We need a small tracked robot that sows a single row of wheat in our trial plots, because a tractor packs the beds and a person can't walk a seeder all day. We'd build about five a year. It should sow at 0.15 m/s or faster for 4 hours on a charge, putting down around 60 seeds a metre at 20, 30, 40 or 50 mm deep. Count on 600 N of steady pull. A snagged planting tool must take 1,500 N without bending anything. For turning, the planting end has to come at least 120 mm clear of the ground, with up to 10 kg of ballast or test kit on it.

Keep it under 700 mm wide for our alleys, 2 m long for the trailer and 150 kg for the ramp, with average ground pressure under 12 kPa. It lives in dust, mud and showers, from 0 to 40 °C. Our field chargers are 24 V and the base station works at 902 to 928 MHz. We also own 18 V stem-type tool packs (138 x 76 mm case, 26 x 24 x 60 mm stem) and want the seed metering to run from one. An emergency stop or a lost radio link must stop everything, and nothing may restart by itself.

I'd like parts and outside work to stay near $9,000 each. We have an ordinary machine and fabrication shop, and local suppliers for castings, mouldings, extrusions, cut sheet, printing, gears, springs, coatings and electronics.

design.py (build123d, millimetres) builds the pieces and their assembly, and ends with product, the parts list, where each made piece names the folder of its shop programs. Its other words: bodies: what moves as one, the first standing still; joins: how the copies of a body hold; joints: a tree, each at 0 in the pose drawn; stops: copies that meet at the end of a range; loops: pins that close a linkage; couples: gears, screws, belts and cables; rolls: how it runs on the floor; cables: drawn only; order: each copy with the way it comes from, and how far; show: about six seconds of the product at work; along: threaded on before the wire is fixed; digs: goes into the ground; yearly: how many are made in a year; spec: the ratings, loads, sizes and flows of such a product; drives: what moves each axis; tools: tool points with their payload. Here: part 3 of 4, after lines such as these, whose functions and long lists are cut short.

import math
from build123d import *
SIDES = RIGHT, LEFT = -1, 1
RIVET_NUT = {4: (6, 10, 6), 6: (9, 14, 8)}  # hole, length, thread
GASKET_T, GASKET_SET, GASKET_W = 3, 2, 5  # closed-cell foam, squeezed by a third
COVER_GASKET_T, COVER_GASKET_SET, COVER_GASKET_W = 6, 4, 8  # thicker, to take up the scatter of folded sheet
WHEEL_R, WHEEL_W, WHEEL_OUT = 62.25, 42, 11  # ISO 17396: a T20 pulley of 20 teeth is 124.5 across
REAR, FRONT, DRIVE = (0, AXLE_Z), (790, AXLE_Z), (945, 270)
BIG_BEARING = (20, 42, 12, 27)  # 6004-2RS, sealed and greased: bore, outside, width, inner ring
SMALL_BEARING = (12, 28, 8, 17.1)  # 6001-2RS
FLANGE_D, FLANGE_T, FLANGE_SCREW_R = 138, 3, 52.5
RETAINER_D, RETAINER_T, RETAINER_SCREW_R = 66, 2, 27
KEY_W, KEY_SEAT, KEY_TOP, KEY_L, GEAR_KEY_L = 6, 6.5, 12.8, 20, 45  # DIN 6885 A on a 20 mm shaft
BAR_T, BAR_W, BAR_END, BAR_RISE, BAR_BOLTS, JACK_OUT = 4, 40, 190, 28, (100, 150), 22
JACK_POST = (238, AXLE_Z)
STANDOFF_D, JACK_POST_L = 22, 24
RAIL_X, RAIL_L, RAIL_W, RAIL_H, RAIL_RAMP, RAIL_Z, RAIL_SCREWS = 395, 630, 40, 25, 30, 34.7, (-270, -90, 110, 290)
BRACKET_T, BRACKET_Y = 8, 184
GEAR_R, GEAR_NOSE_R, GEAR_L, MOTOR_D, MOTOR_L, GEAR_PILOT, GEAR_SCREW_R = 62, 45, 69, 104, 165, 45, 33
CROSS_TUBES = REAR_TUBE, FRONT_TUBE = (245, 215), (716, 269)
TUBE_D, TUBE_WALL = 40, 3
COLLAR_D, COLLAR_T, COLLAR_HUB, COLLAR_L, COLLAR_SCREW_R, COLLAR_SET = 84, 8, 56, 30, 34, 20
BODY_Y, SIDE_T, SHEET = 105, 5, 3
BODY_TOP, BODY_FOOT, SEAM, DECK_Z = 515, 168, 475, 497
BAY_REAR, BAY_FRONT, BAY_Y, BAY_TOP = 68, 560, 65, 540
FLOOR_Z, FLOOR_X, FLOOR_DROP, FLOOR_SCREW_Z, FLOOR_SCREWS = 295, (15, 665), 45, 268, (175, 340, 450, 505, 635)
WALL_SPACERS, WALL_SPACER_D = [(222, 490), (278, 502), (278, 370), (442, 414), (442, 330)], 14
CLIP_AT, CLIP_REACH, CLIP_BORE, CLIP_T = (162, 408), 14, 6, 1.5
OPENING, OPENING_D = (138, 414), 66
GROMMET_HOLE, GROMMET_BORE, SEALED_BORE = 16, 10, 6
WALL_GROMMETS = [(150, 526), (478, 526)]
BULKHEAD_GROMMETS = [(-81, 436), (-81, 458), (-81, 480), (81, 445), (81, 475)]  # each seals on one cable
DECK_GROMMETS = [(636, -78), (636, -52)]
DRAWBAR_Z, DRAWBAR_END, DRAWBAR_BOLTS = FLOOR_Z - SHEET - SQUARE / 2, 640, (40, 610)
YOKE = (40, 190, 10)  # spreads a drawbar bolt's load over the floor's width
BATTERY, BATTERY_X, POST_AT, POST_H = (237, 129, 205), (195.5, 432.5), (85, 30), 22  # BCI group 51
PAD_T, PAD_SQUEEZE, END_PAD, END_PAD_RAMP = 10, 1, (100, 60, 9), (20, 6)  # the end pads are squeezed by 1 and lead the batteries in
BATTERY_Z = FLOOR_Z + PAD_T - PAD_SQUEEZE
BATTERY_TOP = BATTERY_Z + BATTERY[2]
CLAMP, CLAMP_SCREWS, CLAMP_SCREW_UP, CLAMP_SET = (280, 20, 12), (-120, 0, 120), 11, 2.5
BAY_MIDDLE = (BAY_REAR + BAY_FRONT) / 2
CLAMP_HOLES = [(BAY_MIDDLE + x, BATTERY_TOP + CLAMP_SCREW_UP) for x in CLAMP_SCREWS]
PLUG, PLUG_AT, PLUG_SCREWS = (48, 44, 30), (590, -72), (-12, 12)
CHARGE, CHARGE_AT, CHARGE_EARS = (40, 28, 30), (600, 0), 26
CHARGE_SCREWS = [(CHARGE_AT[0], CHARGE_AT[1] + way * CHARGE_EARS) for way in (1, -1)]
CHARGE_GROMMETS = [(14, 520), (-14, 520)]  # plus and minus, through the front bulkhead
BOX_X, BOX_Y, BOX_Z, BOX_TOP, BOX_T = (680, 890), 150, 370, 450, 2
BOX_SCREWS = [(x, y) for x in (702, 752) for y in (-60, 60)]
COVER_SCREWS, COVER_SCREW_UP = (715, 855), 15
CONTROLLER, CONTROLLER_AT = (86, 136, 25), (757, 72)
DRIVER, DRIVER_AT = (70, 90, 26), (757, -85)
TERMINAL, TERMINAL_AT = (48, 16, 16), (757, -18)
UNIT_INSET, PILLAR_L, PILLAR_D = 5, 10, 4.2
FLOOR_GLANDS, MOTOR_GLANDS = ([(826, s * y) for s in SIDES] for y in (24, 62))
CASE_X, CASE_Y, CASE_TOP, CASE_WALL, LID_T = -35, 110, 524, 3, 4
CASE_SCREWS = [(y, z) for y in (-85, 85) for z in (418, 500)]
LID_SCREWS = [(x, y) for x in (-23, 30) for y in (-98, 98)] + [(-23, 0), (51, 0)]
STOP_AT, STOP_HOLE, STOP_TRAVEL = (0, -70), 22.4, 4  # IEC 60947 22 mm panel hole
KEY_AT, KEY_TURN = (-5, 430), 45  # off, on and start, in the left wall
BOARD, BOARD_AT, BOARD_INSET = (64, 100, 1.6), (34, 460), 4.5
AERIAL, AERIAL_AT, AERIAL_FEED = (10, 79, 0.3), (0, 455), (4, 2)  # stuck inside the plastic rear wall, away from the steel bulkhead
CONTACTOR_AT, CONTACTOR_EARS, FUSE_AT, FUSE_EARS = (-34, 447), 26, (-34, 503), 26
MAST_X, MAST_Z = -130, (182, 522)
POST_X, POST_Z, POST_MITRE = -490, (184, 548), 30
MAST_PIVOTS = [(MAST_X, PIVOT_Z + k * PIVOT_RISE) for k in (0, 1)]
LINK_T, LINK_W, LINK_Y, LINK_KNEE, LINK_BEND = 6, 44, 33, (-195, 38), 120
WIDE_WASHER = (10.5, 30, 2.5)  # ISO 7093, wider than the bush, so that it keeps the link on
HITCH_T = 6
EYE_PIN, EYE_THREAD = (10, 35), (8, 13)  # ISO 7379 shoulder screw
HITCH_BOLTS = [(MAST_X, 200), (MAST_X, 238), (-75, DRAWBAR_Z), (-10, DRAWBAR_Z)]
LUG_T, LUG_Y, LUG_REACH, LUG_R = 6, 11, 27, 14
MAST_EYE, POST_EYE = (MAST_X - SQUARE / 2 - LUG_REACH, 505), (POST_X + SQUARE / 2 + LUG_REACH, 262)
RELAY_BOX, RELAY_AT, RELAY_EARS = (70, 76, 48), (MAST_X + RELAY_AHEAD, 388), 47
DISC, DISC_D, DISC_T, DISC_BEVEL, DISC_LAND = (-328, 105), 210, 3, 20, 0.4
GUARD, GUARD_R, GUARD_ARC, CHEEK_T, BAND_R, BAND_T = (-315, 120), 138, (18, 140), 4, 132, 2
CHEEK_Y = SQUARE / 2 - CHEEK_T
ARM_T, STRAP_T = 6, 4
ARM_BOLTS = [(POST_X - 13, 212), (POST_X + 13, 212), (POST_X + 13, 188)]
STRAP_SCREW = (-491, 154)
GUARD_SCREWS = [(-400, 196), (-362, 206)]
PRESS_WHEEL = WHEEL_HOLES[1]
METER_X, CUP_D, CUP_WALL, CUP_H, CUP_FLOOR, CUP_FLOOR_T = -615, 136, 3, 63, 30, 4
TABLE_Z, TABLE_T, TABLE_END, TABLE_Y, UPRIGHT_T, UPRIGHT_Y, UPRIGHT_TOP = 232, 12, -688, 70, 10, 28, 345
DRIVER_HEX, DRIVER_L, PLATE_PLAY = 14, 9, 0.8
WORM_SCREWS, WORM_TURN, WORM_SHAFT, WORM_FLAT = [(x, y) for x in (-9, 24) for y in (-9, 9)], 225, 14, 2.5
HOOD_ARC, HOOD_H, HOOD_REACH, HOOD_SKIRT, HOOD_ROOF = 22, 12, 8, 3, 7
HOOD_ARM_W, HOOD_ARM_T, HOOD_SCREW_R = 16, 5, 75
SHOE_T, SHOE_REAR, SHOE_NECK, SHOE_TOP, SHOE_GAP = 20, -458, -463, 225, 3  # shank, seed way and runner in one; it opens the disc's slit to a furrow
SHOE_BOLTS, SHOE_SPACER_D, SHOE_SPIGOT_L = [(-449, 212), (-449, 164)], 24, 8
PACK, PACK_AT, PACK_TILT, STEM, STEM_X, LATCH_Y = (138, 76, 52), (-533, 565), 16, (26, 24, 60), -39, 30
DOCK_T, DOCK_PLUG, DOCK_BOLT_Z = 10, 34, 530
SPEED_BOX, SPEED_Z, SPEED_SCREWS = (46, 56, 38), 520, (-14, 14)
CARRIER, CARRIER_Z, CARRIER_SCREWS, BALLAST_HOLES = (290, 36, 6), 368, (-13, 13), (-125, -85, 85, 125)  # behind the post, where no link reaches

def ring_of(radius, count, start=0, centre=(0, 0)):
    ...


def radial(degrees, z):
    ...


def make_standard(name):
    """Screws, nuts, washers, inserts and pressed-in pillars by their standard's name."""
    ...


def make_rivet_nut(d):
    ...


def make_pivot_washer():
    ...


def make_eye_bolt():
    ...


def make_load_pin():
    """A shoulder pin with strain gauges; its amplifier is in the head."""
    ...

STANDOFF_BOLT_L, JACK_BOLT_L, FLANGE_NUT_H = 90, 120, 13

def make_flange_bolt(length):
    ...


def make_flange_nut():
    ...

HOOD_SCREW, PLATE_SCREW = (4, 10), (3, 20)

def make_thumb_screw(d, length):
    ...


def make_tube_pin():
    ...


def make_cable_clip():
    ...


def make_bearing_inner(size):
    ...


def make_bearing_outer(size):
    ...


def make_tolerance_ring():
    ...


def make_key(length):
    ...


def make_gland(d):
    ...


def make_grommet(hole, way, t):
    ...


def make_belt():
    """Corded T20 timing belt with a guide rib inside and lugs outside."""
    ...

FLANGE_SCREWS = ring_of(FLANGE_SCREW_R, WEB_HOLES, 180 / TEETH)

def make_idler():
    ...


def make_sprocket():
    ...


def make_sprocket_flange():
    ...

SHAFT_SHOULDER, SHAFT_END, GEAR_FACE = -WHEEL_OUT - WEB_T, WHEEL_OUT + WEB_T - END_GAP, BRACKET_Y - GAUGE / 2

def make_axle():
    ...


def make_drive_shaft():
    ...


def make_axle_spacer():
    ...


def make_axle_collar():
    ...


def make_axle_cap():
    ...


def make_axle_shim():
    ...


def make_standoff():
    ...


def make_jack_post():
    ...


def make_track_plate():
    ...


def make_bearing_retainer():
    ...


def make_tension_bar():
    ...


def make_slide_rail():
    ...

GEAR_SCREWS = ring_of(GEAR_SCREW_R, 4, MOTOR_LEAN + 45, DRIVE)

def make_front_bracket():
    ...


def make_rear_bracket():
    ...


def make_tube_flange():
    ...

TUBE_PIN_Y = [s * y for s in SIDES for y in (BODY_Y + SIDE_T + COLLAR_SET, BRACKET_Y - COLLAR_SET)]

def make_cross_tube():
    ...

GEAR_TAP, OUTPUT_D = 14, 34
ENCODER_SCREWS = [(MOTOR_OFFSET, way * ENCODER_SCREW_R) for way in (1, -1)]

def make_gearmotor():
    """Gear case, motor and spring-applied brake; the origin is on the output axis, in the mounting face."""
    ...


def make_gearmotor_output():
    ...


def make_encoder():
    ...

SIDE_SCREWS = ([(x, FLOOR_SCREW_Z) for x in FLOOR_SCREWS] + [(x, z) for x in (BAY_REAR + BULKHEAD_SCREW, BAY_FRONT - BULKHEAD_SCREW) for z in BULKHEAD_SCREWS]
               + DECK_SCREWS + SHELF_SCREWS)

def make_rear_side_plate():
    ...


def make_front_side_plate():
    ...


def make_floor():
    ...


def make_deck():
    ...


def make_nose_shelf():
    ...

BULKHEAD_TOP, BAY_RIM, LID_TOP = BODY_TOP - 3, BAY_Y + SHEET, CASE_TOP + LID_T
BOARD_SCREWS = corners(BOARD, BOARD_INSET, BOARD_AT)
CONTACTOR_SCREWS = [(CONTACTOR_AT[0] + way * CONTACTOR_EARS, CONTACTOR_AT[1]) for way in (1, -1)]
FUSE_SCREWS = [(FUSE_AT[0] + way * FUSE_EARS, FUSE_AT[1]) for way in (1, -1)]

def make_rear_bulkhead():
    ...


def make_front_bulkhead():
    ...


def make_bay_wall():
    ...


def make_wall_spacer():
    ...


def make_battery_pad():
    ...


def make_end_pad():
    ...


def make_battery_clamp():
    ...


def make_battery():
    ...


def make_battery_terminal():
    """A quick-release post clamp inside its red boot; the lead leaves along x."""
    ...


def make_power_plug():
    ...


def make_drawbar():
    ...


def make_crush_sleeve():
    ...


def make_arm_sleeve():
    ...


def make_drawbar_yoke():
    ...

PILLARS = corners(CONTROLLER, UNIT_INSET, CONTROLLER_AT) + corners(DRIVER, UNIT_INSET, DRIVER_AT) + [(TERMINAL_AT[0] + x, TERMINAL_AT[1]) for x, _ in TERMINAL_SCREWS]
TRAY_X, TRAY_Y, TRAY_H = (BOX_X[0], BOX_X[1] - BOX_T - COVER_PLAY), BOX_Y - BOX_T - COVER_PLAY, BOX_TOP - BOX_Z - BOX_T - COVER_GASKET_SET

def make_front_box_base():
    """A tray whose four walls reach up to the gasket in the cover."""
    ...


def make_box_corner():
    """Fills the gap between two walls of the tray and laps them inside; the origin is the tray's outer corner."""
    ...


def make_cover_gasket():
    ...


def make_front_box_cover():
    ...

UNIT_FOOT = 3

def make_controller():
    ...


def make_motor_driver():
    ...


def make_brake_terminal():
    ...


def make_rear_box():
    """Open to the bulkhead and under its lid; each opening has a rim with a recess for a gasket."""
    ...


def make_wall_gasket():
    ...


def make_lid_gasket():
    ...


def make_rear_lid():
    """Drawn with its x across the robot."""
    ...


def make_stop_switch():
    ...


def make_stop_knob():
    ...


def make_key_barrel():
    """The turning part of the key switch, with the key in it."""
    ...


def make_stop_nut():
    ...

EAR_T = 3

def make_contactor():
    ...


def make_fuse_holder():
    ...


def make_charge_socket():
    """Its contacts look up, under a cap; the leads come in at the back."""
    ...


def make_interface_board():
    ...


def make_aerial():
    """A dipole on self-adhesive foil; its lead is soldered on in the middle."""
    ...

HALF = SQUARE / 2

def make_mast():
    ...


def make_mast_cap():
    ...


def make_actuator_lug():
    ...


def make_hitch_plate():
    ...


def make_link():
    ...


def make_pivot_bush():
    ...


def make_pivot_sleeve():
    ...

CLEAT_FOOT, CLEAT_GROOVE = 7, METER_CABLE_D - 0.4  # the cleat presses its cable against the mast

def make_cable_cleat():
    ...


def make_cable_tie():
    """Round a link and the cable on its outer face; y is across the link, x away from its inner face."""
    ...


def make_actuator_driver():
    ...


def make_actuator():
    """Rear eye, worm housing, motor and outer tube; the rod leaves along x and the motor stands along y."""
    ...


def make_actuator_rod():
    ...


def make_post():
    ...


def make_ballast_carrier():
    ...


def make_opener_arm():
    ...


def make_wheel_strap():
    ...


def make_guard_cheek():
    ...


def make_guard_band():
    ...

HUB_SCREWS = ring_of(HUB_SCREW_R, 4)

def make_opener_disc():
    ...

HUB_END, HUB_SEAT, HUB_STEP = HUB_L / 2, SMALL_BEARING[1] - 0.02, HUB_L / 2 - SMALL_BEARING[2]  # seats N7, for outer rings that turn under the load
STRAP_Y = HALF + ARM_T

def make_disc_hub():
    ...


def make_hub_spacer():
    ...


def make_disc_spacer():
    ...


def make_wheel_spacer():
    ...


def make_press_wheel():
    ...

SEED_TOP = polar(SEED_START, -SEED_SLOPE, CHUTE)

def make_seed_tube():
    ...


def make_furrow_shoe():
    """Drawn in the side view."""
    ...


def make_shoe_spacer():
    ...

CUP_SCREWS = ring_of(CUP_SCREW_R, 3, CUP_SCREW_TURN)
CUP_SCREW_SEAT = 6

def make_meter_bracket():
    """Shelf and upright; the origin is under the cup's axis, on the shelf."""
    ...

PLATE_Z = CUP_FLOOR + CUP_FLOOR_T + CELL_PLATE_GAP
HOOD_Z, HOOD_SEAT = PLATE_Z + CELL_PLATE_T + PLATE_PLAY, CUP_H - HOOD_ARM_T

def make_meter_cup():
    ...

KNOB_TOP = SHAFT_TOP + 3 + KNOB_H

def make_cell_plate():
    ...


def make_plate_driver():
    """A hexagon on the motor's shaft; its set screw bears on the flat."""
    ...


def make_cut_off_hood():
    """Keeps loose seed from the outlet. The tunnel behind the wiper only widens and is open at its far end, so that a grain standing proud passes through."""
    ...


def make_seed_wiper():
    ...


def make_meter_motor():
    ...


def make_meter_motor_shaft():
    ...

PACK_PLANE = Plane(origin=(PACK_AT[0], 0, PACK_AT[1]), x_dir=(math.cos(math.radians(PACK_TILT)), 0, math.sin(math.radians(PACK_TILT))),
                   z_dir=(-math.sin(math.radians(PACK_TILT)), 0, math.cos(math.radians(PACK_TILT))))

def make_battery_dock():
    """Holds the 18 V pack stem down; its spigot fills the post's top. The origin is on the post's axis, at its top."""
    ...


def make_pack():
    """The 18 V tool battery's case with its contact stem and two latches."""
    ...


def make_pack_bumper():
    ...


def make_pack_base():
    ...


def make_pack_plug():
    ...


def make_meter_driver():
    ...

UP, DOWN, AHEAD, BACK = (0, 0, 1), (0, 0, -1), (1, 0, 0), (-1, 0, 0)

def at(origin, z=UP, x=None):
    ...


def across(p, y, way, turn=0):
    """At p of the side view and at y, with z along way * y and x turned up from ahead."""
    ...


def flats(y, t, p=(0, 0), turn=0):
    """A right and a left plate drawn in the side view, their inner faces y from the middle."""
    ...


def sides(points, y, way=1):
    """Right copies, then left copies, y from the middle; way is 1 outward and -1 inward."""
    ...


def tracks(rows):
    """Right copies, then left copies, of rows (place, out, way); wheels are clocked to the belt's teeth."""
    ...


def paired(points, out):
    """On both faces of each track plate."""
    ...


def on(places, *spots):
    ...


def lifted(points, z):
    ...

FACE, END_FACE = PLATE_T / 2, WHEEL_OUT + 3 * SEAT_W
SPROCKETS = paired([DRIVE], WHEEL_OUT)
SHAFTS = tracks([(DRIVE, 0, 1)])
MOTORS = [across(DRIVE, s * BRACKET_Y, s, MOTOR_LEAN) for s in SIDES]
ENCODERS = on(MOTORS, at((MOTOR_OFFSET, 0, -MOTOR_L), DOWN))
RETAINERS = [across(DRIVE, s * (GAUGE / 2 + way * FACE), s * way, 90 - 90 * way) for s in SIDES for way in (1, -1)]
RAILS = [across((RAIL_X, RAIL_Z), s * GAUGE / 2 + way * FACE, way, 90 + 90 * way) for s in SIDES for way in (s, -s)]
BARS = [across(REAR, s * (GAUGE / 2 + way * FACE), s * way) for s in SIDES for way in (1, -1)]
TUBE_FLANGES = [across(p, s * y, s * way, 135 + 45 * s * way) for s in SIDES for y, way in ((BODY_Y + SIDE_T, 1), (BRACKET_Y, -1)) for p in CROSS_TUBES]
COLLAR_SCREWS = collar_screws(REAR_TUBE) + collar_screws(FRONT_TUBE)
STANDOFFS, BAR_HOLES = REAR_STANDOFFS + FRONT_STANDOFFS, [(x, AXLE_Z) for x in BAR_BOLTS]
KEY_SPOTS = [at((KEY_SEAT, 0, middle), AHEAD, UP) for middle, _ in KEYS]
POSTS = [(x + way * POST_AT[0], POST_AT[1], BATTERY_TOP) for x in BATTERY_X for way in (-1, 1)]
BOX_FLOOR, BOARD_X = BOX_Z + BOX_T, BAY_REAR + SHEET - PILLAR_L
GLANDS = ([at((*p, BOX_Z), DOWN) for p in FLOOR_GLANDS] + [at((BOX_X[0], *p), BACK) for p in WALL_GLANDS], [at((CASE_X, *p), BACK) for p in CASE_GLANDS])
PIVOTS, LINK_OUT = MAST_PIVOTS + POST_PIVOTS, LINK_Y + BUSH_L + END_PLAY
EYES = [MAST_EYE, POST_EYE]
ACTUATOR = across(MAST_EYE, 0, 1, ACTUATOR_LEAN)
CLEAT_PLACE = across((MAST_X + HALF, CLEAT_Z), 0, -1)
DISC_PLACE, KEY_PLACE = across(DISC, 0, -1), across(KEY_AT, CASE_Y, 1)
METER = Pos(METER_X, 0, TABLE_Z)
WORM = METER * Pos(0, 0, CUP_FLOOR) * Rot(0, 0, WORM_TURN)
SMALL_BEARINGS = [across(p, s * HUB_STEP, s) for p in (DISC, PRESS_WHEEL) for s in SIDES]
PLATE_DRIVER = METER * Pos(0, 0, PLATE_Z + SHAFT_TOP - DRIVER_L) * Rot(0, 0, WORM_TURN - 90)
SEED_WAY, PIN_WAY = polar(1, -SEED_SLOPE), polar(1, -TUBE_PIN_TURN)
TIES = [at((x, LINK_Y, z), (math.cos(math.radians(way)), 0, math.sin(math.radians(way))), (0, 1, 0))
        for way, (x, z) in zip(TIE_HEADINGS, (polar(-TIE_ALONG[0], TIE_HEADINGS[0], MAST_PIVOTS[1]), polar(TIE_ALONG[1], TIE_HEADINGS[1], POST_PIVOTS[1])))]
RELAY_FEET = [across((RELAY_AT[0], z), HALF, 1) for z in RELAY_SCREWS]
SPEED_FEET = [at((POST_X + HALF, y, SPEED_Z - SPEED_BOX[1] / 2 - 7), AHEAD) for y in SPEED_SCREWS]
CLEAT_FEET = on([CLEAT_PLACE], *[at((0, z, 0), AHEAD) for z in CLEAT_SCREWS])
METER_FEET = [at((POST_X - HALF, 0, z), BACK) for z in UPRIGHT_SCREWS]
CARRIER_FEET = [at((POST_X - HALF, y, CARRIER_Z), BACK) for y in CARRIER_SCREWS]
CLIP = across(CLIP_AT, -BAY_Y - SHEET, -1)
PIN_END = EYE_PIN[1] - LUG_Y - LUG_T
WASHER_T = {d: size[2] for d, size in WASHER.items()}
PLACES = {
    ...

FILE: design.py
    "Sprocket flange": on(SPROCKETS, Pos(0, 0, WHEEL_W)),
    "Flange screw": on(SPROCKETS, *lifted(FLANGE_SCREWS, WHEEL_W + FLANGE_T)),
    "Drive shaft": SHAFTS,
    "Gear key": on(SHAFTS, KEY_SPOTS[0]),
    "Sprocket key": on(SHAFTS, KEY_SPOTS[2], KEY_SPOTS[1]),
    "Drive bearing outer": tracks([(DRIVE, -FACE, 1)]),
    "Drive bearing inner": tracks([(DRIVE, -FACE, 1)]),
    "Bearing retainer": RETAINERS,
    "Retainer screw": on(RETAINERS, *lifted(ring_of(RETAINER_SCREW_R, 3), RETAINER_T)),
    "Slide rail": RAILS,
    "Rail screw": on(RAILS, *lifted([(x, 0) for x in RAIL_SCREWS], RAIL_W)),
    "Tension bar": BARS,
    "Tension bolt": tracks([(p, FACE + BAR_T + WASHER_T[8], 1) for p in BAR_HOLES]),
    "Tension washer": paired(BAR_HOLES, FACE + BAR_T),
    "Tension nut": tracks([(p, -FACE - BAR_T - WASHER_T[8], -1) for p in BAR_HOLES]),
    "Jack screw": on(BARS, at((JACK_POST[0] - STANDOFF_D / 2 - 50, 0, JACK_OUT - FACE), BACK)),
    "Jack nut": on(BARS, at((BAR_END, 0, JACK_OUT - FACE), AHEAD)),
    "Jack post": tracks([(JACK_POST, FACE, 1)]),
    "Standoff": tracks([(p, -FACE, -1) for p in STANDOFFS]),
    "Standoff bolt": tracks([(p, FACE, 1) for p in STANDOFFS[1:]]),
    "Jack post bolt": tracks([(JACK_POST, FACE + JACK_POST_L, 1)]),
    "Standoff nut": sides(STANDOFFS, BRACKET_Y, -1),
    "Front bracket": flats(BRACKET_Y, BRACKET_T),
    "Rear bracket": flats(BRACKET_Y, BRACKET_T),
    "Gearmotor": MOTORS,
    "Gearmotor output": tracks([(DRIVE, GEAR_FACE, 1)]),
    "Gearmotor screw": sides(GEAR_SCREWS, BRACKET_Y + BRACKET_T),
    "Encoder": ENCODERS,
    "Encoder screw": on(ENCODERS, *lifted([(0, y) for _, y in ENCODER_SCREWS], 2)),
    "Cross tube": [across(p, 0, 1) for p in CROSS_TUBES],
    "Tube flange": TUBE_FLANGES,
    "Tube set screw": on(TUBE_FLANGES, at((TUBE_D / 2 + 8, 0, COLLAR_SET), AHEAD), at((0, TUBE_D / 2 + 8, COLLAR_SET), (0, 1, 0))),
    "Tube pin": [at((x, y, z), (PIN_WAY[0], 0, PIN_WAY[1])) for y in TUBE_PIN_Y for x, z in CROSS_TUBES],
    "Bracket screw": sides(COLLAR_SCREWS, BRACKET_Y - COLLAR_T, -1),
    "Body flange screw": sides(COLLAR_SCREWS, BODY_Y + SIDE_T + COLLAR_T),
    "Body flange nut": sides(COLLAR_SCREWS, BODY_Y, -1),
    "Floor": [at((0, 0, FLOOR_Z), DOWN)],
    "Deck": [at((0, 0, DECK_Z), DOWN)],
    "Nose shelf": [at((0, 0, BOX_Z), DOWN)],
    "Rear bulkhead": [at((BAY_REAR, 0, 0), AHEAD)],
    "Front bulkhead": [at((BAY_FRONT, 0, 0), BACK)],
    "Bay wall": flats(BAY_Y, SHEET),
    "Wall stud": sides(WALL_SPACERS, BAY_Y),
    "Clip stud": [across(CLIP_AT, -BAY_Y, -1)],
    "Cable clip": [CLIP],
    "Clip nut": [CLIP * Pos(0, 0, CLIP_T)],
    "Wall spacer": sides(WALL_SPACERS, BAY_Y + SHEET),
    "Wall screw": sides(WALL_SPACERS, BODY_Y + SIDE_T),
    "Rear side plate": flats(BODY_Y, SIDE_T),
    "Front side plate": flats(BODY_Y, SIDE_T),
    "Side screw": sides(SIDE_SCREWS, BODY_Y + SIDE_T),
    "Body nut": sides(SIDE_SCREWS, BODY_Y - SHEET, -1) + [at((*p, BOX_Z - SHEET), DOWN) for p in BOX_SCREWS],
    "Grommet": (sides(WALL_GROMMETS, BAY_Y) + [at((*p, DECK_Z), DOWN) for p in DECK_GROMMETS]
                + [at((BAY_FRONT - SHEET, *p), AHEAD) for p in CHARGE_GROMMETS]),
    "Sealing grommet": [at((BAY_REAR, *p), AHEAD) for p in BULKHEAD_GROMMETS],
    "Opening grommet": [across(OPENING, -BODY_Y, -1)],
    "Drawbar": [at((0, 0, DRAWBAR_Z), AHEAD, UP)],
    "Crush sleeve": [across(p, -HALF, 1) for p in PIVOTS + HITCH_BOLTS] + [Pos(x, 0, DRAWBAR_Z - HALF) for x in DRAWBAR_BOLTS],
    "Drawbar yoke": [Pos(x, 0, FLOOR_Z) for x in DRAWBAR_BOLTS],
    "Drawbar bolt": [Pos(x, 0, FLOOR_Z + YOKE[2]) for x in DRAWBAR_BOLTS],
    "Drawbar nut": [at((x, 0, DRAWBAR_Z - HALF), DOWN) for x in DRAWBAR_BOLTS],
    "Battery pad": [Pos(BAY_MIDDLE, 0, FLOOR_Z)],
    "End pad": [at((x, 0, FLOOR_Z + PAD_T + 10 + END_PAD[1] / 2), way) for x, way in ((BAY_REAR + SHEET, AHEAD), (BAY_FRONT - SHEET, BACK))],
    "Battery": [Pos(x, 0, BATTERY_Z) for x in BATTERY_X],
    "Battery clamp": flats(BAY_Y - CLAMP[2], CLAMP[2], (BAY_MIDDLE, BATTERY_TOP)),
    "Clamp washer": sides(CLAMP_HOLES, BAY_Y + SHEET),
    "Clamp screw": sides(CLAMP_HOLES, BAY_Y + SHEET + WASHER_T[5]),
    "Minus terminal": [Pos(*POSTS[0]) * Rot(0, 0, -90)],
    "Battery terminal": [Pos(*p) * Rot(0, 0, turn) for p, turn in zip(POSTS[1:3], (0, 180))],
    "Plus terminal": [Pos(*POSTS[3]) * Rot(0, 0, -90)],
    "Power plug": [Pos(*PLUG_AT, DECK_Z)],
    "Plug screw": [Pos(PLUG_AT[0] + x, PLUG_AT[1], DECK_Z + PLUG[2]) for x in PLUG_SCREWS],
    "Charge socket": [Pos(*CHARGE_AT, DECK_Z) * Rot(0, 0, 90)],
    "Charge screw": lifted(CHARGE_SCREWS, DECK_Z + EAR_T),
    "Front box base": [Pos(0, 0, BOX_Z)],
    "Box corner": [Pos(x, y, BOX_Z) * Rot(0, 0, 90 * k) for k, (x, y) in enumerate(zip((*TRAY_X, *TRAY_X[::-1]), (-TRAY_Y, -TRAY_Y, TRAY_Y, TRAY_Y)))],
    "Cover gasket": [Pos(0, 0, BOX_TOP - BOX_T - COVER_GASKET_T)],
    "Front box cover": [at((0, 0, BOX_TOP), DOWN)],
    "Box screw": lifted(BOX_SCREWS, BOX_FLOOR),
    "Clinch nut": (sides([(x, BOX_Z + COVER_SCREW_UP) for x in COVER_SCREWS], TRAY_Y - BOX_T, -1) + [at((BAY_REAR + SHEET, *p), AHEAD)
            for p in CONTACTOR_SCREWS + FUSE_SCREWS]
                   + [at((PLUG_AT[0] + x, PLUG_AT[1], DECK_Z - SHEET), DOWN) for x in PLUG_SCREWS]
                   + [at((*p, DECK_Z - SHEET), DOWN) for p in CHARGE_SCREWS]),
    "Cover screw": sides([(x, BOX_Z + COVER_SCREW_UP) for x in COVER_SCREWS], BOX_Y),
    "Pillar": lifted(PILLARS, BOX_Z) + [at((BAY_REAR + SHEET, *p), BACK) for p in BOARD_SCREWS],
    "Unit screw": lifted(PILLARS, BOX_Z + PILLAR_L + UNIT_FOOT) + [at((BOARD_X - BOARD[2], *p), BACK) for p in BOARD_SCREWS],
    "Controller": [Pos(*CONTROLLER_AT, BOX_Z + PILLAR_L)],
    "Motor driver": [Pos(*DRIVER_AT, BOX_Z + PILLAR_L)],
    "Brake terminal": [Pos(*TERMINAL_AT, BOX_Z + PILLAR_L)],
    "Motor gland": [at((*p, BOX_Z), DOWN) for p in MOTOR_GLANDS],
    "Motor gland nut": lifted(MOTOR_GLANDS, BOX_FLOOR),
    "Cable gland": GLANDS[0] + GLANDS[1],
    "Gland nut": on(GLANDS[0], at((0, 0, -BOX_T), DOWN)) + on(GLANDS[1], at((0, 0, -CASE_WALL), DOWN)),
    "Rear box": [Pos()],
    "Wall gasket": [at((BAY_REAR - GASKET_SET, 0, 0), AHEAD)],
    "Lid gasket": [Pos(0, 0, CASE_TOP - GASKET_SET)],
    "Rear lid": [Pos(0, 0, CASE_TOP) * Rot(0, 0, -90)],
    "Rear box insert": [at((BAY_REAR, *p), AHEAD) for p in CASE_SCREWS],
    "Rear box screw": [at((BAY_REAR + SHEET, *p), AHEAD) for p in CASE_SCREWS],
    "Small insert": lifted(LID_SCREWS, CASE_TOP) + on([METER], *[at((*p, 0), DOWN) for p in CUP_SCREWS], Pos(HOOD_SCREW_R, 0, HOOD_SEAT)),
    "Lid screw": lifted(LID_SCREWS, LID_TOP),
    "Stop switch": [Pos(*STOP_AT, LID_TOP)],
    "Stop knob": [Pos(*STOP_AT, LID_TOP)],
    "Stop nut": [at((*STOP_AT, CASE_TOP), DOWN)],
    "Key switch": [KEY_PLACE],
    "Key barrel": [KEY_PLACE],
    "Key nut": [across(KEY_AT, CASE_Y - CASE_WALL, -1)],
    "Interface board": [at((BOARD_X, *BOARD_AT), BACK)],
    "Aerial": [at((CASE_X + CASE_WALL, *AERIAL_AT), AHEAD)],
    "Contactor": [at((BAY_REAR, *CONTACTOR_AT), BACK)],
    "Fuse holder": [at((BAY_REAR, *FUSE_AT), BACK)],
    "Ear screw": [at((BAY_REAR - EAR_T, *p), BACK) for p in CONTACTOR_SCREWS + FUSE_SCREWS],
    "Small rivet nut": RELAY_FEET + CLEAT_FEET + SPEED_FEET,
    "Large rivet nut": METER_FEET + CARRIER_FEET,
    "Driver screw": on(RELAY_FEET + SPEED_FEET, Pos(0, 0, EAR_T)),
    "Mast": [Pos(MAST_X, 0, 0)],
    "Mast cap": [Pos(MAST_X + 4, 0, MAST_Z[1])],
    "Actuator lug": flats(LUG_Y, LUG_T, MAST_EYE) + flats(LUG_Y, LUG_T, POST_EYE, 180),
    "Hitch plate": flats(HALF, HITCH_T),
    "Hitch bolt": [across(p, -HALF - HITCH_T, -1) for p in HITCH_BOLTS],
    "Hitch nut": [across(p, HALF + HITCH_T, 1) for p in HITCH_BOLTS],
    "Cable cleat": [CLEAT_PLACE],
    "Cleat screw": on(CLEAT_FEET, Pos(0, 0, CLEAT_FOOT)),
    "Actuator driver": [across(RELAY_AT, HALF, 1, -90)],
    "Link": [flats(LINK_Y, LINK_T, p)[k] for k in (0, 1) for p in MAST_PIVOTS],
    "Pivot bush": sides(PIVOTS, LINK_Y),
    "Pivot sleeve": sides(PIVOTS, HALF),
    "Pivot washer": sides(PIVOTS, LINK_OUT),
    "Pivot bolt": [across(p, -LINK_OUT - WIDE_WASHER[2], -1) for p in PIVOTS],
    "Pivot nut": [across(p, LINK_OUT + WIDE_WASHER[2], 1) for p in PIVOTS],
    "Actuator": [ACTUATOR],
    "Actuator rod": [ACTUATOR],
    "Cable tie": TIES,
    "Load pin": [across(MAST_EYE, LUG_Y + LUG_T, 1)],  # both eye pins draw out to the left, with one link slid off and the other three in place
    "Eye bolt": [across(POST_EYE, LUG_Y + LUG_T, 1)],
    "Eye washer": [across(p, -PIN_END, -1) for p in EYES],
    "Eye nut": [across(p, -PIN_END - WASHER_T[8], -1) for p in EYES],
    "Post": [Pos(POST_X, 0, 0)],
    "Arm sleeve": [across(p, -HALF, 1) for p in ARM_BOLTS],
    "Opener arm": flats(HALF, ARM_T),
    "Wheel strap": flats(STRAP_Y, STRAP_T),
    "Arm bolt": [across(p, -STRAP_Y - STRAP_T, -1) for p in ARM_BOLTS],
    "Arm nut": [across(p, STRAP_Y + STRAP_T, 1) for p in ARM_BOLTS],
    "Strap screw": sides([STRAP_SCREW], STRAP_Y + STRAP_T),
    "Strap nut": sides([STRAP_SCREW], HALF, -1),
    "Guard cheek": flats(CHEEK_Y, CHEEK_T),
    "Guard band": [across(GUARD, 0, -1, GUARD_ARC[0] + 2)],
    "Guard screw": sides(GUARD_SCREWS, STRAP_Y),
    "Guard nut": sides(GUARD_SCREWS, CHEEK_Y, -1),
    "Opener disc": [DISC_PLACE * Pos(0, 0, -DISC_T / 2)],
    "Disc hub": [DISC_PLACE],
    "Disc screw": on([DISC_PLACE], *lifted(HUB_SCREWS, DISC_T / 2)),
    "Hub bearing outer": SMALL_BEARINGS,
    "Hub bearing inner": SMALL_BEARINGS,
    "Hub spacer": [across(p, -HUB_STEP, 1) for p in (DISC, PRESS_WHEEL)],
    "Disc spacer": sides([DISC], HUB_END),
    "Wheel spacer": sides([PRESS_WHEEL], HUB_END),
    "Disc bolt": [across(DISC, -HALF, -1)],
    "Wheel bolt": [across(PRESS_WHEEL, -STRAP_Y - STRAP_T, -1)],
    "Hub nut": [across(DISC, HALF, 1), across(PRESS_WHEEL, STRAP_Y + STRAP_T, 1)],
    "Press wheel": [across(PRESS_WHEEL, 0, -1)],
    "Seed tube": [at((SEED_TOP[0], 0, SEED_TOP[1]), (SEED_WAY[0], 0, SEED_WAY[1]))],

    "Furrow shoe": [across((0, 0), SHOE_T / 2, -1)],
    "Shoe spacer": sides(SHOE_BOLTS, SHOE_T / 2),
    "Shoe bolt": [across(p, -STRAP_Y, -1) for p in SHOE_BOLTS],
    "Shoe nut": [across(p, STRAP_Y, 1) for p in SHOE_BOLTS],
    "Meter bracket": [METER],
    "Meter washer": on(METER_FEET, Pos(0, 0, UPRIGHT_T)),
    "Meter screw": on(METER_FEET, Pos(0, 0, UPRIGHT_T + WASHER_T[6])),
    "Meter cup": [METER],
    "Cup screw": on([METER], *[at((*p, -CUP_SCREW_SEAT), DOWN) for p in CUP_SCREWS]),
    "Meter motor": [WORM],
    "Meter motor shaft": [WORM],
    "Meter motor screw": on([WORM], *lifted(WORM_SCREWS, CUP_FLOOR_T)),
    "Plate driver": [PLATE_DRIVER],
    "Driver set screw": [PLATE_DRIVER * radial(90, DRIVER_L / 2).offset(WORM_FLAT + 4).location],
    "Cell plate": [METER * Pos(0, 0, PLATE_Z) * Rot(0, 0, WORM_TURN - 90)],
    "Plate screw": [METER * Pos(0, 0, PLATE_Z + KNOB_TOP)],
    "Cut off hood": [METER * Pos(0, 0, HOOD_Z)],
    "Seed wiper": [METER * Pos(0, 0, HOOD_Z) * Rot(0, 0, -HOOD_ARC) * Rot(90, 0, 0)],
    "Hood screw": [METER * Pos(HOOD_SCREW_R, 0, CUP_H)],
    "Battery dock": [Pos(POST_X, 0, POST_Z[1])],
    "Dock bolt": [across((POST_X, DOCK_BOLT_Z), -HALF, -1)],
    "Dock nut": [across((POST_X, DOCK_BOLT_Z), HALF, 1)],
    "Pack": [PACK_PLANE.location],
    "Pack bumper": [PACK_PLANE.location],
    "Pack base": [PACK_PLANE.location],
    "Pack plug": [PACK_PLANE.location * Pos(STEM_X, 0, 0)],
    "Meter driver": [at((POST_X + HALF, 0, SPEED_Z), AHEAD)],
    "Ballast carrier": [at((POST_X - HALF, 0, CARRIER_Z), BACK)],
    "Carrier screw": on(CARRIER_FEET, Pos(0, 0, CARRIER[2])),
}

STANDARD = {
    "Axle screw": "ISO7380 M8x20", "Flange screw": "ISO10642 M3x10", "Retainer screw": "ISO7380 M4x10", "Rail screw": "ISO10642 M6x50",
    "Tension bolt": "ISO4017 M8x35", "Tension washer": "ISO7089 M8", "Tension nut": "ISO10511 M8", "Jack screw": "ISO4017 M8x50", "Jack nut": "ISO4032 M8",
    "Gearmotor screw": "ISO4762 M6x20", "Motor gland nut": "ISO4035 M16x1.5", "Shoe bolt": "ISO4017 M10x75", "Shoe nut": "ISO10511 M10", "Strap nut": "ISO10511 M8",
    "Encoder screw": "ISO4762 M3x8", "Tube set screw": "ISO4026 M8x8", "Bracket screw": "ISO4762 M6x16", "Body flange screw": "ISO4762 M6x25",
    "Body flange nut": "ISO10511 M6", "Wall screw": "ISO7380 M6x16", "Side screw": "ISO7380 M6x12", "Drawbar bolt": "ISO4017 M10x75", "Drawbar nut": "ISO10511 M10",
    "Body nut": "CLINCH M6", "Wall stud": "STUD M6x12", "Clip stud": "STUD M4x12", "Clip nut": "ISO10511 M4", "Clamp washer": "ISO7089 M5",
    "Driver screw": "ISO7380 M4x12", "Eye washer": "ISO7089 M8", "Guard nut": "ISO10511 M8", "Meter washer": "ISO7089 M6",
    "Clamp screw": "ISO7380 M5x16", "Plug screw": "ISO7380 M4x35", "Box screw": "ISO7380 M6x10", "Clinch nut": "CLINCH M4", "Cover screw": "ISO7380 M4x8",
    "Pillar": "STANDOFF M3x10", "Unit screw": "ISO7380 M3x8", "Gland nut": "ISO4035 M12x1.5", "Rear box insert": "INSERT M5x8", "Rear box screw": "ISO4762 M5x10",
    "Small insert": "INSERT M4x6", "Lid screw": "ISO7380 M4x10", "Ear screw": "ISO7380 M4x8", "Hitch bolt": "ISO4017 M10x75", "Hitch nut": "ISO10511 M10",
    "Cleat screw": "ISO4762 M4x16", "Pivot bolt": "ISO4017 M10x100", "Pivot nut": "ISO10511 M10",
    "Eye nut": "ISO10511 M8", "Arm bolt": "ISO4017 M8x80", "Arm nut": "ISO10511 M8", "Guard screw": "ISO7380 M8x20", "Disc screw": "ISO7380 M5x10",
    "Disc bolt": "ISO4017 M12x65", "Wheel bolt": "ISO4017 M12x90", "Hub nut": "ISO10511 M12", "Strap screw": "ISO4017 M8x20", "Driver set screw": "ISO4026 M4x4",
    "Meter screw": "ISO7380 M6x25", "Cup screw": "ISO4762 M4x12", "Meter motor screw": "ISO10642 M3x10",
    "Dock bolt": "ISO4017 M6x60", "Dock nut": "ISO10511 M6", "Charge screw": "ISO7380 M4x8", "Carrier screw": "ISO7380 M6x20",
}


def copies(name, piece=None):
    piece = piece or make_standard(STANDARD[name])
    return [place * piece for place in PLACES[name]]


if __name__ == "__main__":
    assembly = Compound(children=[
        *copies("Track plate", make_track_plate()),  # Track plate
        *copies("Belt", make_belt()),  # Belt
        *copies("Idler", make_idler()),  # Idler
        *copies("Tolerance ring", make_tolerance_ring()),  # Tolerance ring
        *copies("Wheel bearing outer", make_bearing_outer(BIG_BEARING)),  # Wheel bearing outer
        *copies("Wheel bearing inner", make_bearing_inner(BIG_BEARING)),  # Wheel bearing inner
        *copies("Axle", make_axle()),  # Axle
        *copies("Axle spacer", make_axle_spacer()),  # Axle spacer
        *copies("Axle collar", make_axle_collar()),  # Axle collar
        *copies("Axle shim", make_axle_shim()),  # Axle shim
        *copies("Axle cap", make_axle_cap()),  # Axle cap
        *copies("Sprocket cap", make_axle_cap()),  # Sprocket cap
        *copies("Axle screw"),  # Axle screw
        *copies("Sprocket", make_sprocket()),  # Sprocket
        *copies("Sprocket flange", make_sprocket_flange()),  # Sprocket flange
        *copies("Flange screw"),  # Flange screw
        *copies("Drive shaft", make_drive_shaft()),  # Drive shaft
        *copies("Gear key", make_key(GEAR_KEY_L)),  # Gear key
        *copies("Sprocket key", make_key(KEY_L)),  # Sprocket key
        *copies("Drive bearing outer", make_bearing_outer(BIG_BEARING)),  # Drive bearing outer
        *copies("Drive bearing inner", make_bearing_inner(BIG_BEARING)),  # Drive bearing inner
        *copies("Bearing retainer", make_bearing_retainer()),  # Bearing retainer
        *copies("Retainer screw"),  # Retainer screw
        *copies("Slide rail", make_slide_rail()),  # Slide rail
        *copies("Rail screw"),  # Rail screw
        *copies("Tension bar", make_tension_bar()),  # Tension bar
        *copies("Tension bolt"),  # Tension bolt
        *copies("Tension washer"),  # Tension washer
        *copies("Tension nut"),  # Tension nut
        *copies("Jack screw"),  # Jack screw
        *copies("Jack nut"),  # Jack nut
        *copies("Jack post", make_jack_post()),  # Jack post
        *copies("Standoff", make_standoff()),  # Standoff
        *copies("Standoff bolt", make_flange_bolt(STANDOFF_BOLT_L)),  # Standoff bolt
        *copies("Jack post bolt", make_flange_bolt(JACK_BOLT_L)),  # Jack post bolt
        *copies("Standoff nut", make_flange_nut()),  # Standoff nut
        *copies("Front bracket", make_front_bracket()),  # Front bracket
        *copies("Rear bracket", make_rear_bracket()),  # Rear bracket
        *copies("Gearmotor", make_gearmotor()),  # Gearmotor
        *copies("Gearmotor output", make_gearmotor_output()),  # Gearmotor output
        *copies("Gearmotor screw"),  # Gearmotor screw
        *copies("Encoder", make_encoder()),  # Encoder
        *copies("Encoder screw"),  # Encoder screw
        *copies("Cross tube", make_cross_tube()),  # Cross tube
        *copies("Tube flange", make_tube_flange()),  # Tube flange
        *copies("Tube set screw"),  # Tube set screw
        *copies("Tube pin", make_tube_pin()),  # Tube pin
        *copies("Bracket screw"),  # Bracket screw
        *copies("Body flange screw"),  # Body flange screw
        *copies("Body flange nut"),  # Body flange nut
        *copies("Floor", make_floor()),  # Floor
        *copies("Deck", make_deck()),  # Deck
        *copies("Nose shelf", make_nose_shelf()),  # Nose shelf
        *copies("Rear bulkhead", make_rear_bulkhead()),  # Rear bulkhead
        *copies("Front bulkhead", make_front_bulkhead()),  # Front bulkhead
        *copies("Bay wall", make_bay_wall()),  # Bay wall
        *copies("Wall stud"),  # Wall stud
        *copies("Clip stud"),  # Clip stud
        *copies("Cable clip", make_cable_clip()),  # Cable clip
        *copies("Clip nut"),  # Clip nut
        *copies("Wall spacer", make_wall_spacer()),  # Wall spacer
        *copies("Wall screw"),  # Wall screw
        *copies("Rear side plate", make_rear_side_plate()),  # Rear side plate
        *copies("Front side plate", make_front_side_plate()),  # Front side plate
        *copies("Side screw"),  # Side screw
        *copies("Body nut"),  # Body nut
        *copies("Grommet", make_grommet(GROMMET_HOLE, GROMMET_BORE, SHEET)),  # Grommet
        *copies("Sealing grommet", make_grommet(GROMMET_HOLE, SEALED_BORE, SHEET)),  # Sealing grommet
        *copies("Opening grommet", make_grommet(OPENING_D, OPENING_D - 4, SIDE_T)),  # Opening grommet
        *copies("Drawbar", make_drawbar()),  # Drawbar
        *copies("Crush sleeve", make_crush_sleeve()),  # Crush sleeve
        *copies("Drawbar yoke", make_drawbar_yoke()),  # Drawbar yoke
        *copies("Drawbar bolt"),  # Drawbar bolt
        *copies("Drawbar nut"),  # Drawbar nut
        *copies("Battery pad", make_battery_pad()),  # Battery pad
        *copies("End pad", make_end_pad()),  # End pad
        *copies("Battery", make_battery()),  # Battery
        *copies("Battery clamp", make_battery_clamp()),  # Battery clamp
        *copies("Clamp washer"),  # Clamp washer
        *copies("Clamp screw"),  # Clamp screw
        *copies("Minus terminal", make_battery_terminal()),  # Minus terminal
        *copies("Battery terminal", make_battery_terminal()),  # Battery terminal
        *copies("Plus terminal", make_battery_terminal()),  # Plus terminal
        *copies("Power plug", make_power_plug()),  # Power plug
        *copies("Plug screw"),  # Plug screw
        *copies("Charge socket", make_charge_socket()),  # Charge socket
        *copies("Charge screw"),  # Charge screw
        *copies("Front box base", make_front_box_base()),  # Front box base
        *copies("Box corner", make_box_corner()),  # Box corner
        *copies("Cover gasket", make_cover_gasket()),  # Cover gasket
        *copies("Front box cover", make_front_box_cover()),  # Front box cover
        *copies("Box screw"),  # Box screw
        *copies("Clinch nut"),  # Clinch nut
        *copies("Cover screw"),  # Cover screw
        *copies("Pillar"),  # Pillar
        *copies("Unit screw"),  # Unit screw
        *copies("Controller", make_controller()),  # Controller
        *copies("Motor driver", make_motor_driver()),  # Motor driver
        *copies("Brake terminal", make_brake_terminal()),  # Brake terminal
        *copies("Motor gland", make_gland(16)),  # Motor gland
        *copies("Motor gland nut"),  # Motor gland nut
        *copies("Cable gland", make_gland(12)),  # Cable gland
        *copies("Gland nut"),  # Gland nut
        *copies("Rear box", make_rear_box()),  # Rear box
        *copies("Wall gasket", make_wall_gasket()),  # Wall gasket
        *copies("Lid gasket", make_lid_gasket()),  # Lid gasket
        *copies("Rear lid", make_rear_lid()),  # Rear lid
        *copies("Rear box insert"),  # Rear box insert
        *copies("Rear box screw"),  # Rear box screw
        *copies("Small insert"),  # Small insert
        *copies("Lid screw"),  # Lid screw
        *copies("Stop switch", make_stop_switch()),  # Stop switch
        *copies("Stop knob", make_stop_knob()),  # Stop knob
        *copies("Stop nut", make_stop_nut()),  # Stop nut
        *copies("Key switch", make_stop_switch()),  # Key switch
        *copies("Key barrel", make_key_barrel()),  # Key barrel
        *copies("Key nut", make_stop_nut()),  # Key nut
        *copies("Interface board", make_interface_board()),  # Interface board
        *copies("Aerial", make_aerial()),  # Aerial
        *copies("Contactor", make_contactor()),  # Contactor
        *copies("Fuse holder", make_fuse_holder()),  # Fuse holder
        *copies("Ear screw"),  # Ear screw
        *copies("Small rivet nut", make_rivet_nut(4)),  # Small rivet nut
        *copies("Large rivet nut", make_rivet_nut(6)),  # Large rivet nut
        *copies("Driver screw"),  # Driver screw
        *copies("Mast", make_mast()),  # Mast
        *copies("Mast cap", make_mast_cap()),  # Mast cap
        *copies("Actuator lug", make_actuator_lug()),  # Actuator lug
        *copies("Hitch plate", make_hitch_plate()),  # Hitch plate
        *copies("Hitch bolt"),  # Hitch bolt
        *copies("Hitch nut"),  # Hitch nut
        *copies("Cable cleat", make_cable_cleat()),  # Cable cleat
        *copies("Cleat screw"),  # Cleat screw
        *copies("Actuator driver", make_actuator_driver()),  # Actuator driver
        *copies("Link", make_link()),  # Link
        *copies("Pivot bush", make_pivot_bush()),  # Pivot bush
        *copies("Pivot sleeve", make_pivot_sleeve()),  # Pivot sleeve
        *copies("Pivot washer", make_pivot_washer()),  # Pivot washer
        *copies("Pivot bolt"),  # Pivot bolt
        *copies("Pivot nut"),  # Pivot nut
        *copies("Actuator", make_actuator()),  # Actuator
        *copies("Actuator rod", make_actuator_rod()),  # Actuator rod
        *copies("Cable tie", make_cable_tie()),  # Cable tie
        *copies("Load pin", make_load_pin()),  # Load pin
        *copies("Eye bolt", make_eye_bolt()),  # Eye bolt
        *copies("Eye washer"),  # Eye washer
        *copies("Eye nut"),  # Eye nut
        *copies("Post", make_post()),  # Post
        *copies("Arm sleeve", make_arm_sleeve()),  # Arm sleeve
        *copies("Opener arm", make_opener_arm()),  # Opener arm
        *copies("Wheel strap", make_wheel_strap()),  # Wheel strap
        *copies("Arm bolt"),  # Arm bolt
        *copies("Arm nut"),  # Arm nut
        *copies("Strap screw"),  # Strap screw
        *copies("Strap nut"),  # Strap nut
        *copies("Guard cheek", make_guard_cheek()),  # Guard cheek
        *copies("Guard band", make_guard_band()),  # Guard band
        *copies("Guard screw"),  # Guard screw
        *copies("Guard nut"),  # Guard nut
        *copies("Opener disc", make_opener_disc()),  # Opener disc
        *copies("Disc hub", make_disc_hub()),  # Disc hub
        *copies("Disc screw"),  # Disc screw
        *copies("Hub bearing outer", make_bearing_outer(SMALL_BEARING)),  # Hub bearing outer
        *copies("Hub bearing inner", make_bearing_inner(SMALL_BEARING)),  # Hub bearing inner
        *copies("Hub spacer", make_hub_spacer()),  # Hub spacer
        *copies("Disc spacer", make_disc_spacer()),  # Disc spacer
        *copies("Wheel spacer", make_wheel_spacer()),  # Wheel spacer
        *copies("Disc bolt"),  # Disc bolt
        *copies("Wheel bolt"),  # Wheel bolt
        *copies("Hub nut"),  # Hub nut
        *copies("Press wheel", make_press_wheel()),  # Press wheel
        *copies("Seed tube", make_seed_tube()),  # Seed tube
        *copies("Furrow shoe", make_furrow_shoe()),  # Furrow shoe
        *copies("Shoe spacer", make_shoe_spacer()),  # Shoe spacer
        *copies("Shoe bolt"),  # Shoe bolt
        *copies("Shoe nut"),  # Shoe nut
        *copies("Meter bracket", make_meter_bracket()),  # Meter bracket
        *copies("Meter washer"),  # Meter washer
        *copies("Meter screw"),  # Meter screw
        *copies("Meter cup", make_meter_cup()),  # Meter cup
        *copies("Cup screw"),  # Cup screw
        *copies("Meter motor", make_meter_motor()),  # Meter motor
        *copies("Meter motor shaft", make_meter_motor_shaft()),  # Meter motor shaft
        *copies("Meter motor screw"),  # Meter motor screw
        *copies("Plate driver", make_plate_driver()),  # Plate driver
        *copies("Driver set screw"),  # Driver set screw
        *copies("Cell plate", make_cell_plate()),  # Cell plate
        *copies("Plate screw", make_thumb_screw(*PLATE_SCREW)),  # Plate screw
        *copies("Cut off hood", make_cut_off_hood()),  # Cut off hood
        *copies("Seed wiper", make_seed_wiper()),  # Seed wiper
        *copies("Hood screw", make_thumb_screw(*HOOD_SCREW)),  # Hood screw
        *copies("Battery dock", make_battery_dock()),  # Battery dock
        *copies("Dock bolt"),  # Dock bolt
        *copies("Dock nut"),  # Dock nut
        *copies("Pack", make_pack()),  # Pack
        *copies("Pack bumper", make_pack_bumper()),  # Pack bumper
        *copies("Pack base", make_pack_base()),  # Pack base
        *copies("Pack plug", make_pack_plug()),  # Pack plug
        *copies("Meter driver", make_meter_driver()),  # Meter driver
        *copies("Ballast carrier", make_ballast_carrier()),  # Ballast carrier
        *copies("Carrier screw"),  # Carrier screw
    ])


# ---------------------------------------------------------------- product


def named(name, which=None):
    """The copies of a piece, or those with the given numbers, counted from 0."""
    return [f"{name}-{k + 1}" for k in (range(len(PLACES[name])) if which is None else which)]


def of_side(name, s, which=None, total=None):
    """Numbers of the copies on one side; the first total copies are right and left by halves."""
    half = (total or len(PLACES[name])) // 2
    return [k + half * (s == LEFT) for k in (range(half) if which is None else which)]


def every(*names):
    return [copy for name in names for copy in named(name)]


def put(what, way=None, travel=40):
    return {"put": what, "from": list(way), "travel": travel} if way else {"put": what}


def fit(name, which=None, travel=40, way=1):
    """Steps that bring copies in along their own axes."""
    lots = {}
    for k in range(len(PLACES[name])) if which is None else which:
        lots.setdefault(tuple(round(way * v, 6) + 0.0 for v in Plane(PLACES[name][k]).z_dir), []).append(k)
    return [put(named(name, lot), axis, travel) for axis, lot in lots.items()]


def group(name, *steps):
    return {"group": name, "steps": [one for step in steps for one in (step if isinstance(step, list) else [step])]}


def hinge(name, on_body, moves, p, y=0):
    return {"name": name, "type": "hinge", "on": on_body, "moves": moves, "at": [p[0], y, p[1]], "axis": [0, 1, 0]}


def made(name, material, finish):
    return {name: {"folder": name.lower().replace(" ", "_"), "material": material, "finish": finish}}


def bought(name, what, material, finish, grams=None, **more):
    return {name: {"bought": what, "material": material, "finish": finish, **({"grams": grams} if grams else {}), **more}}


def tapped(d, pitch, points, z0, z1, male=False):
    return [{"male": male, "d": d, "pitch": pitch, "from": [*p, z0], "to": [*p, z1]} for p in points]


STEEL, BAR_STEEL, ALLOY, BENT_ALLOY = "mild steel S235", "free-cutting steel 11SMnPb30", "aluminium 6061-T6", "aluminium 5052-H32"
STAINLESS = "stainless steel 304"
CHARCOAL, BLACK, BROWN, ZINC, BRIGHT = "#34373c paint", "#26262a paint", "#4b4238 paint", "zinc steel", "aluminium"
GEARMOTOR = "parallel-shaft gear motor 24 V 200 W, 120:1, 25 rpm, hollow shaft 20, with spring-applied brake"
LINEAR = "linear actuator 24 V 60 W, 1500 N, 150 mm stroke, self-locking, with end switches and potentiometer"
WORM_MOTOR = "worm gear motor 18 V 8 W, 12 rpm, 6 mm D shaft, with Hall encoder"
STOP = "emergency stop button 22 mm, latching, normally closed, 24 V 6 A, IP65, with panel seal"
KEY_SWITCH = "key switch 22 mm, off, on and sprung start, 24 V 6 A, IP65, with panel seal"
TOOL_PACK = "tool battery pack 18 V 4 Ah with protection board and thermistor"

PIECES = {
    **made("Track plate", ALLOY, CHARCOAL), **made("Idler", "acetal (POM)", "#3a322e plastic"), **made("Sprocket", ALLOY, BRIGHT),
    **made("Sprocket flange", ALLOY, BRIGHT),
    **made("Axle", "steel C45", ZINC), **made("Drive shaft", "steel C45", ZINC), **made("Axle spacer", BAR_STEEL, ZINC), **made("Axle collar", BAR_STEEL, ZINC),
    **made("Axle shim", STAINLESS, "stainless steel"), **made("Axle cap", ALLOY, "#2b2b2e anodised"), **made("Bearing retainer", STEEL, ZINC),
    **made("Slide rail", "HDPE", "black plastic"), **made("Tension bar", STEEL, CHARCOAL), **made("Jack post", ALLOY, "#2b2b2e anodised"),
    **made("Standoff", ALLOY, BRIGHT), **made("Front bracket", STEEL, CHARCOAL), **made("Rear bracket", STEEL, CHARCOAL), **made("Cross tube", STEEL, ZINC),
    **made("Tube flange", ALLOY, "#8f8d8a anodised"), **made("Floor", STEEL, "#77787a paint"), **made("Deck", STEEL, CHARCOAL), **made("Nose shelf", STEEL, CHARCOAL),
    **made("Rear bulkhead", STEEL, CHARCOAL), **made("Front bulkhead", STEEL, CHARCOAL), **made("Bay wall", STEEL, CHARCOAL), **made("Wall spacer", ALLOY, BRIGHT),
    **made("Rear side plate", BENT_ALLOY, CHARCOAL), **made("Front side plate", BENT_ALLOY, CHARCOAL), **made("Drawbar", STEEL, BLACK),
    **made("Battery pad", "rubber", "black rubber"), **made("End pad", "foam", "black rubber"), **made("Battery clamp", "phenolic laminate", "#a07f35 plastic"),
    **made("Front box base", BENT_ALLOY, BLACK),
    **made("Front box cover", BENT_ALLOY, BLACK), **made("Rear box", "PA12", "#e9e7e2 plastic"), **made("Rear lid", "PETG", "#a2489a plastic"),
    **made("Interface board", "FR4", "green"), **made("Mast", STEEL, BROWN), **made("Mast cap", STEEL, BROWN), **made("Actuator lug", STEEL, BROWN),
    **made("Hitch plate", STEEL, BROWN), **made("Cable cleat", "PA12", "black plastic"), **made("Link", STEEL, "#2f2e2b paint"),
    **made("Pivot bush", "phosphor bronze", "bronze"), **made("Pivot sleeve", BAR_STEEL, ZINC), **made("Post", STEEL, BROWN),
    **made("Opener arm", STEEL, "#5e2148 paint"),
    **made("Wheel strap", STEEL, BLACK), **made("Guard cheek", STEEL, BLACK), **made("Guard band", STEEL, BLACK), **made("Opener disc", "wear steel 450 HB", BLACK),
    **made("Disc hub", "steel C45", BLACK), **made("Hub spacer", BAR_STEEL, ZINC), **made("Disc spacer", BAR_STEEL, ZINC), **made("Wheel spacer", BAR_STEEL, ZINC),
    **made("Seed tube", STAINLESS, BLACK), **made("Furrow shoe", "wear steel 450 HB", BLACK), **made("Shoe spacer", BAR_STEEL, ZINC),
    **made("Box corner", "PA12", "black plastic"), **made("Cover gasket", "foam", "black rubber"), **made("Wall gasket", "foam", "black rubber"),
    **made("Lid gasket", "foam", "black rubber"),
    **made("Meter bracket", "PA12", "#eceef4 plastic"),
    **made("Meter cup", "PA12", "#f4f2ec plastic"), **made("Cell plate", "PA12", "#ece39a plastic"), **made("Cut off hood", "PA12", "#f4f2ec plastic"),
    **made("Ballast carrier", ALLOY, "#2b2b2e anodised"),
    **made("Battery dock", "PA12", "#bcd332 plastic"), **made("Crush sleeve", STEEL, BROWN), **made("Arm sleeve", STEEL, BROWN), **made("Drawbar yoke", ALLOY, BRIGHT),
    **made("Plate driver", BAR_STEEL, ZINC), **made("Seed wiper", "rubber", "black rubber"),
    "Sprocket cap": made("Axle cap", ALLOY, BRIGHT)["Axle cap"],
    **{name: {"bought": size, **({"finish": ZINC} if size.startswith("ISO7380") else {})} for name, size in STANDARD.items()},
    **{f"{use} bearing {ring}": {"bought": f"BEARING {size}"} for use, size in (("Wheel", 6004), ("Drive", 6004), ("Hub", 6001)) for ring in ("outer", "inner")},
    "Cable gland": {"bought": "GLAND M12", "finish": "black plastic"}, "Motor gland": {"bought": "GLAND M16", "finish": "black plastic"},
    **bought("Hood screw", "knurled thumb screw DIN 653 M4x10", STAINLESS, "stainless steel", threads=tapped(HOOD_SCREW[0], 0.7, [(0, 0)], 0, -HOOD_SCREW[1], True)),
    **bought("Plate screw", "knurled thumb screw DIN 653 M3x20", STAINLESS, "stainless steel", threads=tapped(PLATE_SCREW[0], 0.5, [(0, 0)], 0, -PLATE_SCREW[1], True)),
    **bought("Standoff bolt", "flange bolt DIN 6921 M10x90", "bolt steel 23MnB4", ZINC, threads=tapped(10, 1.5, [(0, 0)], 26 - STANDOFF_BOLT_L, -STANDOFF_BOLT_L, True)),
    **bought("Jack post bolt", "flange bolt DIN 6921 M10x120", "bolt steel 23MnB4", ZINC, threads=tapped(10, 1.5, [(0, 0)], 26 - JACK_BOLT_L, -JACK_BOLT_L, True)),
    **bought("Standoff nut", "flange lock nut DIN 6926 M10", "bolt steel 23MnB4", ZINC, threads=tapped(10, 1.5, [(0, 0)], 0, FLANGE_NUT_H)),
    **bought("Tube pin", "spring pin ISO 8752 8 x 55", "spring steel", ZINC),
    **bought("Tolerance ring", "tolerance ring 42 x 44 x 12", "stainless spring steel 301", "stainless steel", 4),
    **bought("Cable tie", "cable tie 4.8 x 160", "PA6", "#e4e4de plastic"),
    **bought("Load pin", "load measuring pin 10 x 35, M8, 2 kN, with amplifier 12 V", "stainless steel 420", "stainless steel", 50,
             threads=tapped(EYE_THREAD[0], 1.25, [(0, 0)], -EYE_PIN[1], -EYE_PIN[1] - EYE_THREAD[1], True)),
    **bought("Brake terminal", "terminal block, two poles, three ways each, 6 A", "PA6 V0", "#9a9ca3 plastic", 15),
    **bought("Key switch", KEY_SWITCH, "PA6 V0", "black plastic", 35, threads=tapped(22, 1, [(0, 0)], 0, -14, True)), **bought("Key barrel", KEY_SWITCH, "zinc", "chrome", 15),
    **bought("Key nut", "panel nut M22x1", "PA6", "black plastic", threads=tapped(22, 1, [(0, 0)], 0, 5)),
    **bought("Sealing grommet", "sealing grommet IP67 for 5 to 7 mm cable, 16 x 3", "rubber EPDM", "black rubber"),
    **bought("Opening grommet", "open grommet 62 x 66 x 5", "rubber EPDM", "black rubber"),
    **bought("Belt", "timing belt 50 T20 / 2400, steel cords, with notched guide rib 10 x 10 and 44 lugs", "rubber", "#7b7568 rubber", 1900),
    **bought("Pivot washer", "large washer ISO 7093 M10", STEEL, ZINC), **bought("Cable clip", "P-clip 7 mm", "PA6", "black plastic"),
    **bought("Eye bolt", "shoulder screw ISO 7379 10 x 35, M8", "alloy steel 42CrMo4", "blackened steel",
             threads=tapped(EYE_THREAD[0], 1.25, [(0, 0)], -EYE_PIN[1], -EYE_PIN[1] - EYE_THREAD[1], True)),
    **bought("Small rivet nut", "flush rivet nut M4", STEEL, ZINC, threads=tapped(4, 0.7, [(0, 0)], RIVET_NUT[4][2] - RIVET_NUT[4][1], -RIVET_NUT[4][1])),
    **bought("Large rivet nut", "flush rivet nut M6", STEEL, ZINC, threads=tapped(6, 1, [(0, 0)], RIVET_NUT[6][2] - RIVET_NUT[6][1], -RIVET_NUT[6][1])),
    **bought("Gear key", "parallel key DIN 6885 A 6x6x45", "steel C45", "steel"), **bought("Sprocket key", "parallel key DIN 6885 A 6x6x20", "steel C45", "steel"),
    **bought("Gearmotor", GEARMOTOR, "aluminium A380", "#b4b0ad paint", 6000,
             threads=tapped(6, 1, ring_of(GEAR_SCREW_R, 4, 45), 0, -GEAR_TAP) + tapped(3, 0.5, ENCODER_SCREWS, -MOTOR_L, 8 - MOTOR_L)),
    **bought("Gearmotor output", GEARMOTOR, "steel C45", "steel", 300),
    **bought("Encoder", "magnetic shaft encoder 5 V, 500 counts", "PBT-GF30", "black plastic", 25),
    **bought("Grommet", "push-in cable grommet 10 x 16 x 3", "rubber EPDM", "black rubber"),
    **bought("Battery", "deep-cycle AGM battery 12 V 38 Ah, group 51, with carry handle", "PP", "#e8d44d plastic", 11800),
    **bought("Battery terminal", "quick-release battery post clamp with red boot", "PVC", "#d8463c plastic", 70),
    **bought("Plus terminal", "quick-release battery post clamp with separate 60 A and 30 A terminal fuses and red boot", "PVC", "#d8463c plastic", 130),
    **bought("Minus terminal", "quick-release battery post clamp with grey boot", "PVC", "#9a9ca3 plastic", 70),
    **bought("Power plug", "keyed two-pole battery connector 50 A, mated pair on its foot", "PC", "#2c2c2e plastic", 90),
    **bought("Charge socket", "two-pole charging socket 50 A, keyed unlike the power plug, with sealing cap and loose mating plug", "PC", "#b8322a plastic", 60),
    **bought("Controller", "embedded controller 12 V 5 W with analogue, digital and serial channels", "ABS", "#30343a plastic", 200),
    **bought("Motor driver", "two-channel motor driver 24 V 2 x 32 A with current sensing", "aluminium 6063-T6", "#2b2b2e anodised", 130),
    **bought("Aerial", "self-adhesive dipole aerial 902 to 928 MHz, 79 x 10, with 200 mm coaxial lead and U.FL plug", "PET", "black plastic", 1),
    **bought("Contactor", "DC contactor 80 A, coil 24 V 4 W", "PBT-GF30 V0", "black plastic", 200),
    **bought("Fuse holder", "fuse block 32 V with minus bus and three separate blade fuses: 40 A, 7.5 A, 3 A", "PA6 V0", "black plastic", 70),
    **bought("Stop switch", STOP, "PA6 V0", "black plastic", 30, threads=tapped(22, 1, [(0, 0)], 0, -14, True)),
    **bought("Stop knob", STOP, "PA6 V0", "#e0452f plastic", 12),
    **bought("Stop nut", "panel nut M22x1", "PA6", "black plastic", threads=tapped(22, 1, [(0, 0)], 0, 5)),
    **bought("Actuator", LINEAR, "aluminium A380", "#a9aaa6 paint", 2000), **bought("Actuator rod", LINEAR, "stainless steel 304", "stainless steel", 400),
    **bought("Actuator driver", "reversing motor driver 24 V 10 A in a sealed case", "ABS", "#20222e plastic", 160),
    **bought("Press wheel", "press wheel 125 x 40, rubber tyre on a plastic rim, seats for 6001", "PP", "black rubber", 320),
    **bought("Meter motor", WORM_MOTOR, "zinc", "zinc steel", 160, threads=tapped(3, 0.5, WORM_SCREWS, 0, -7)),
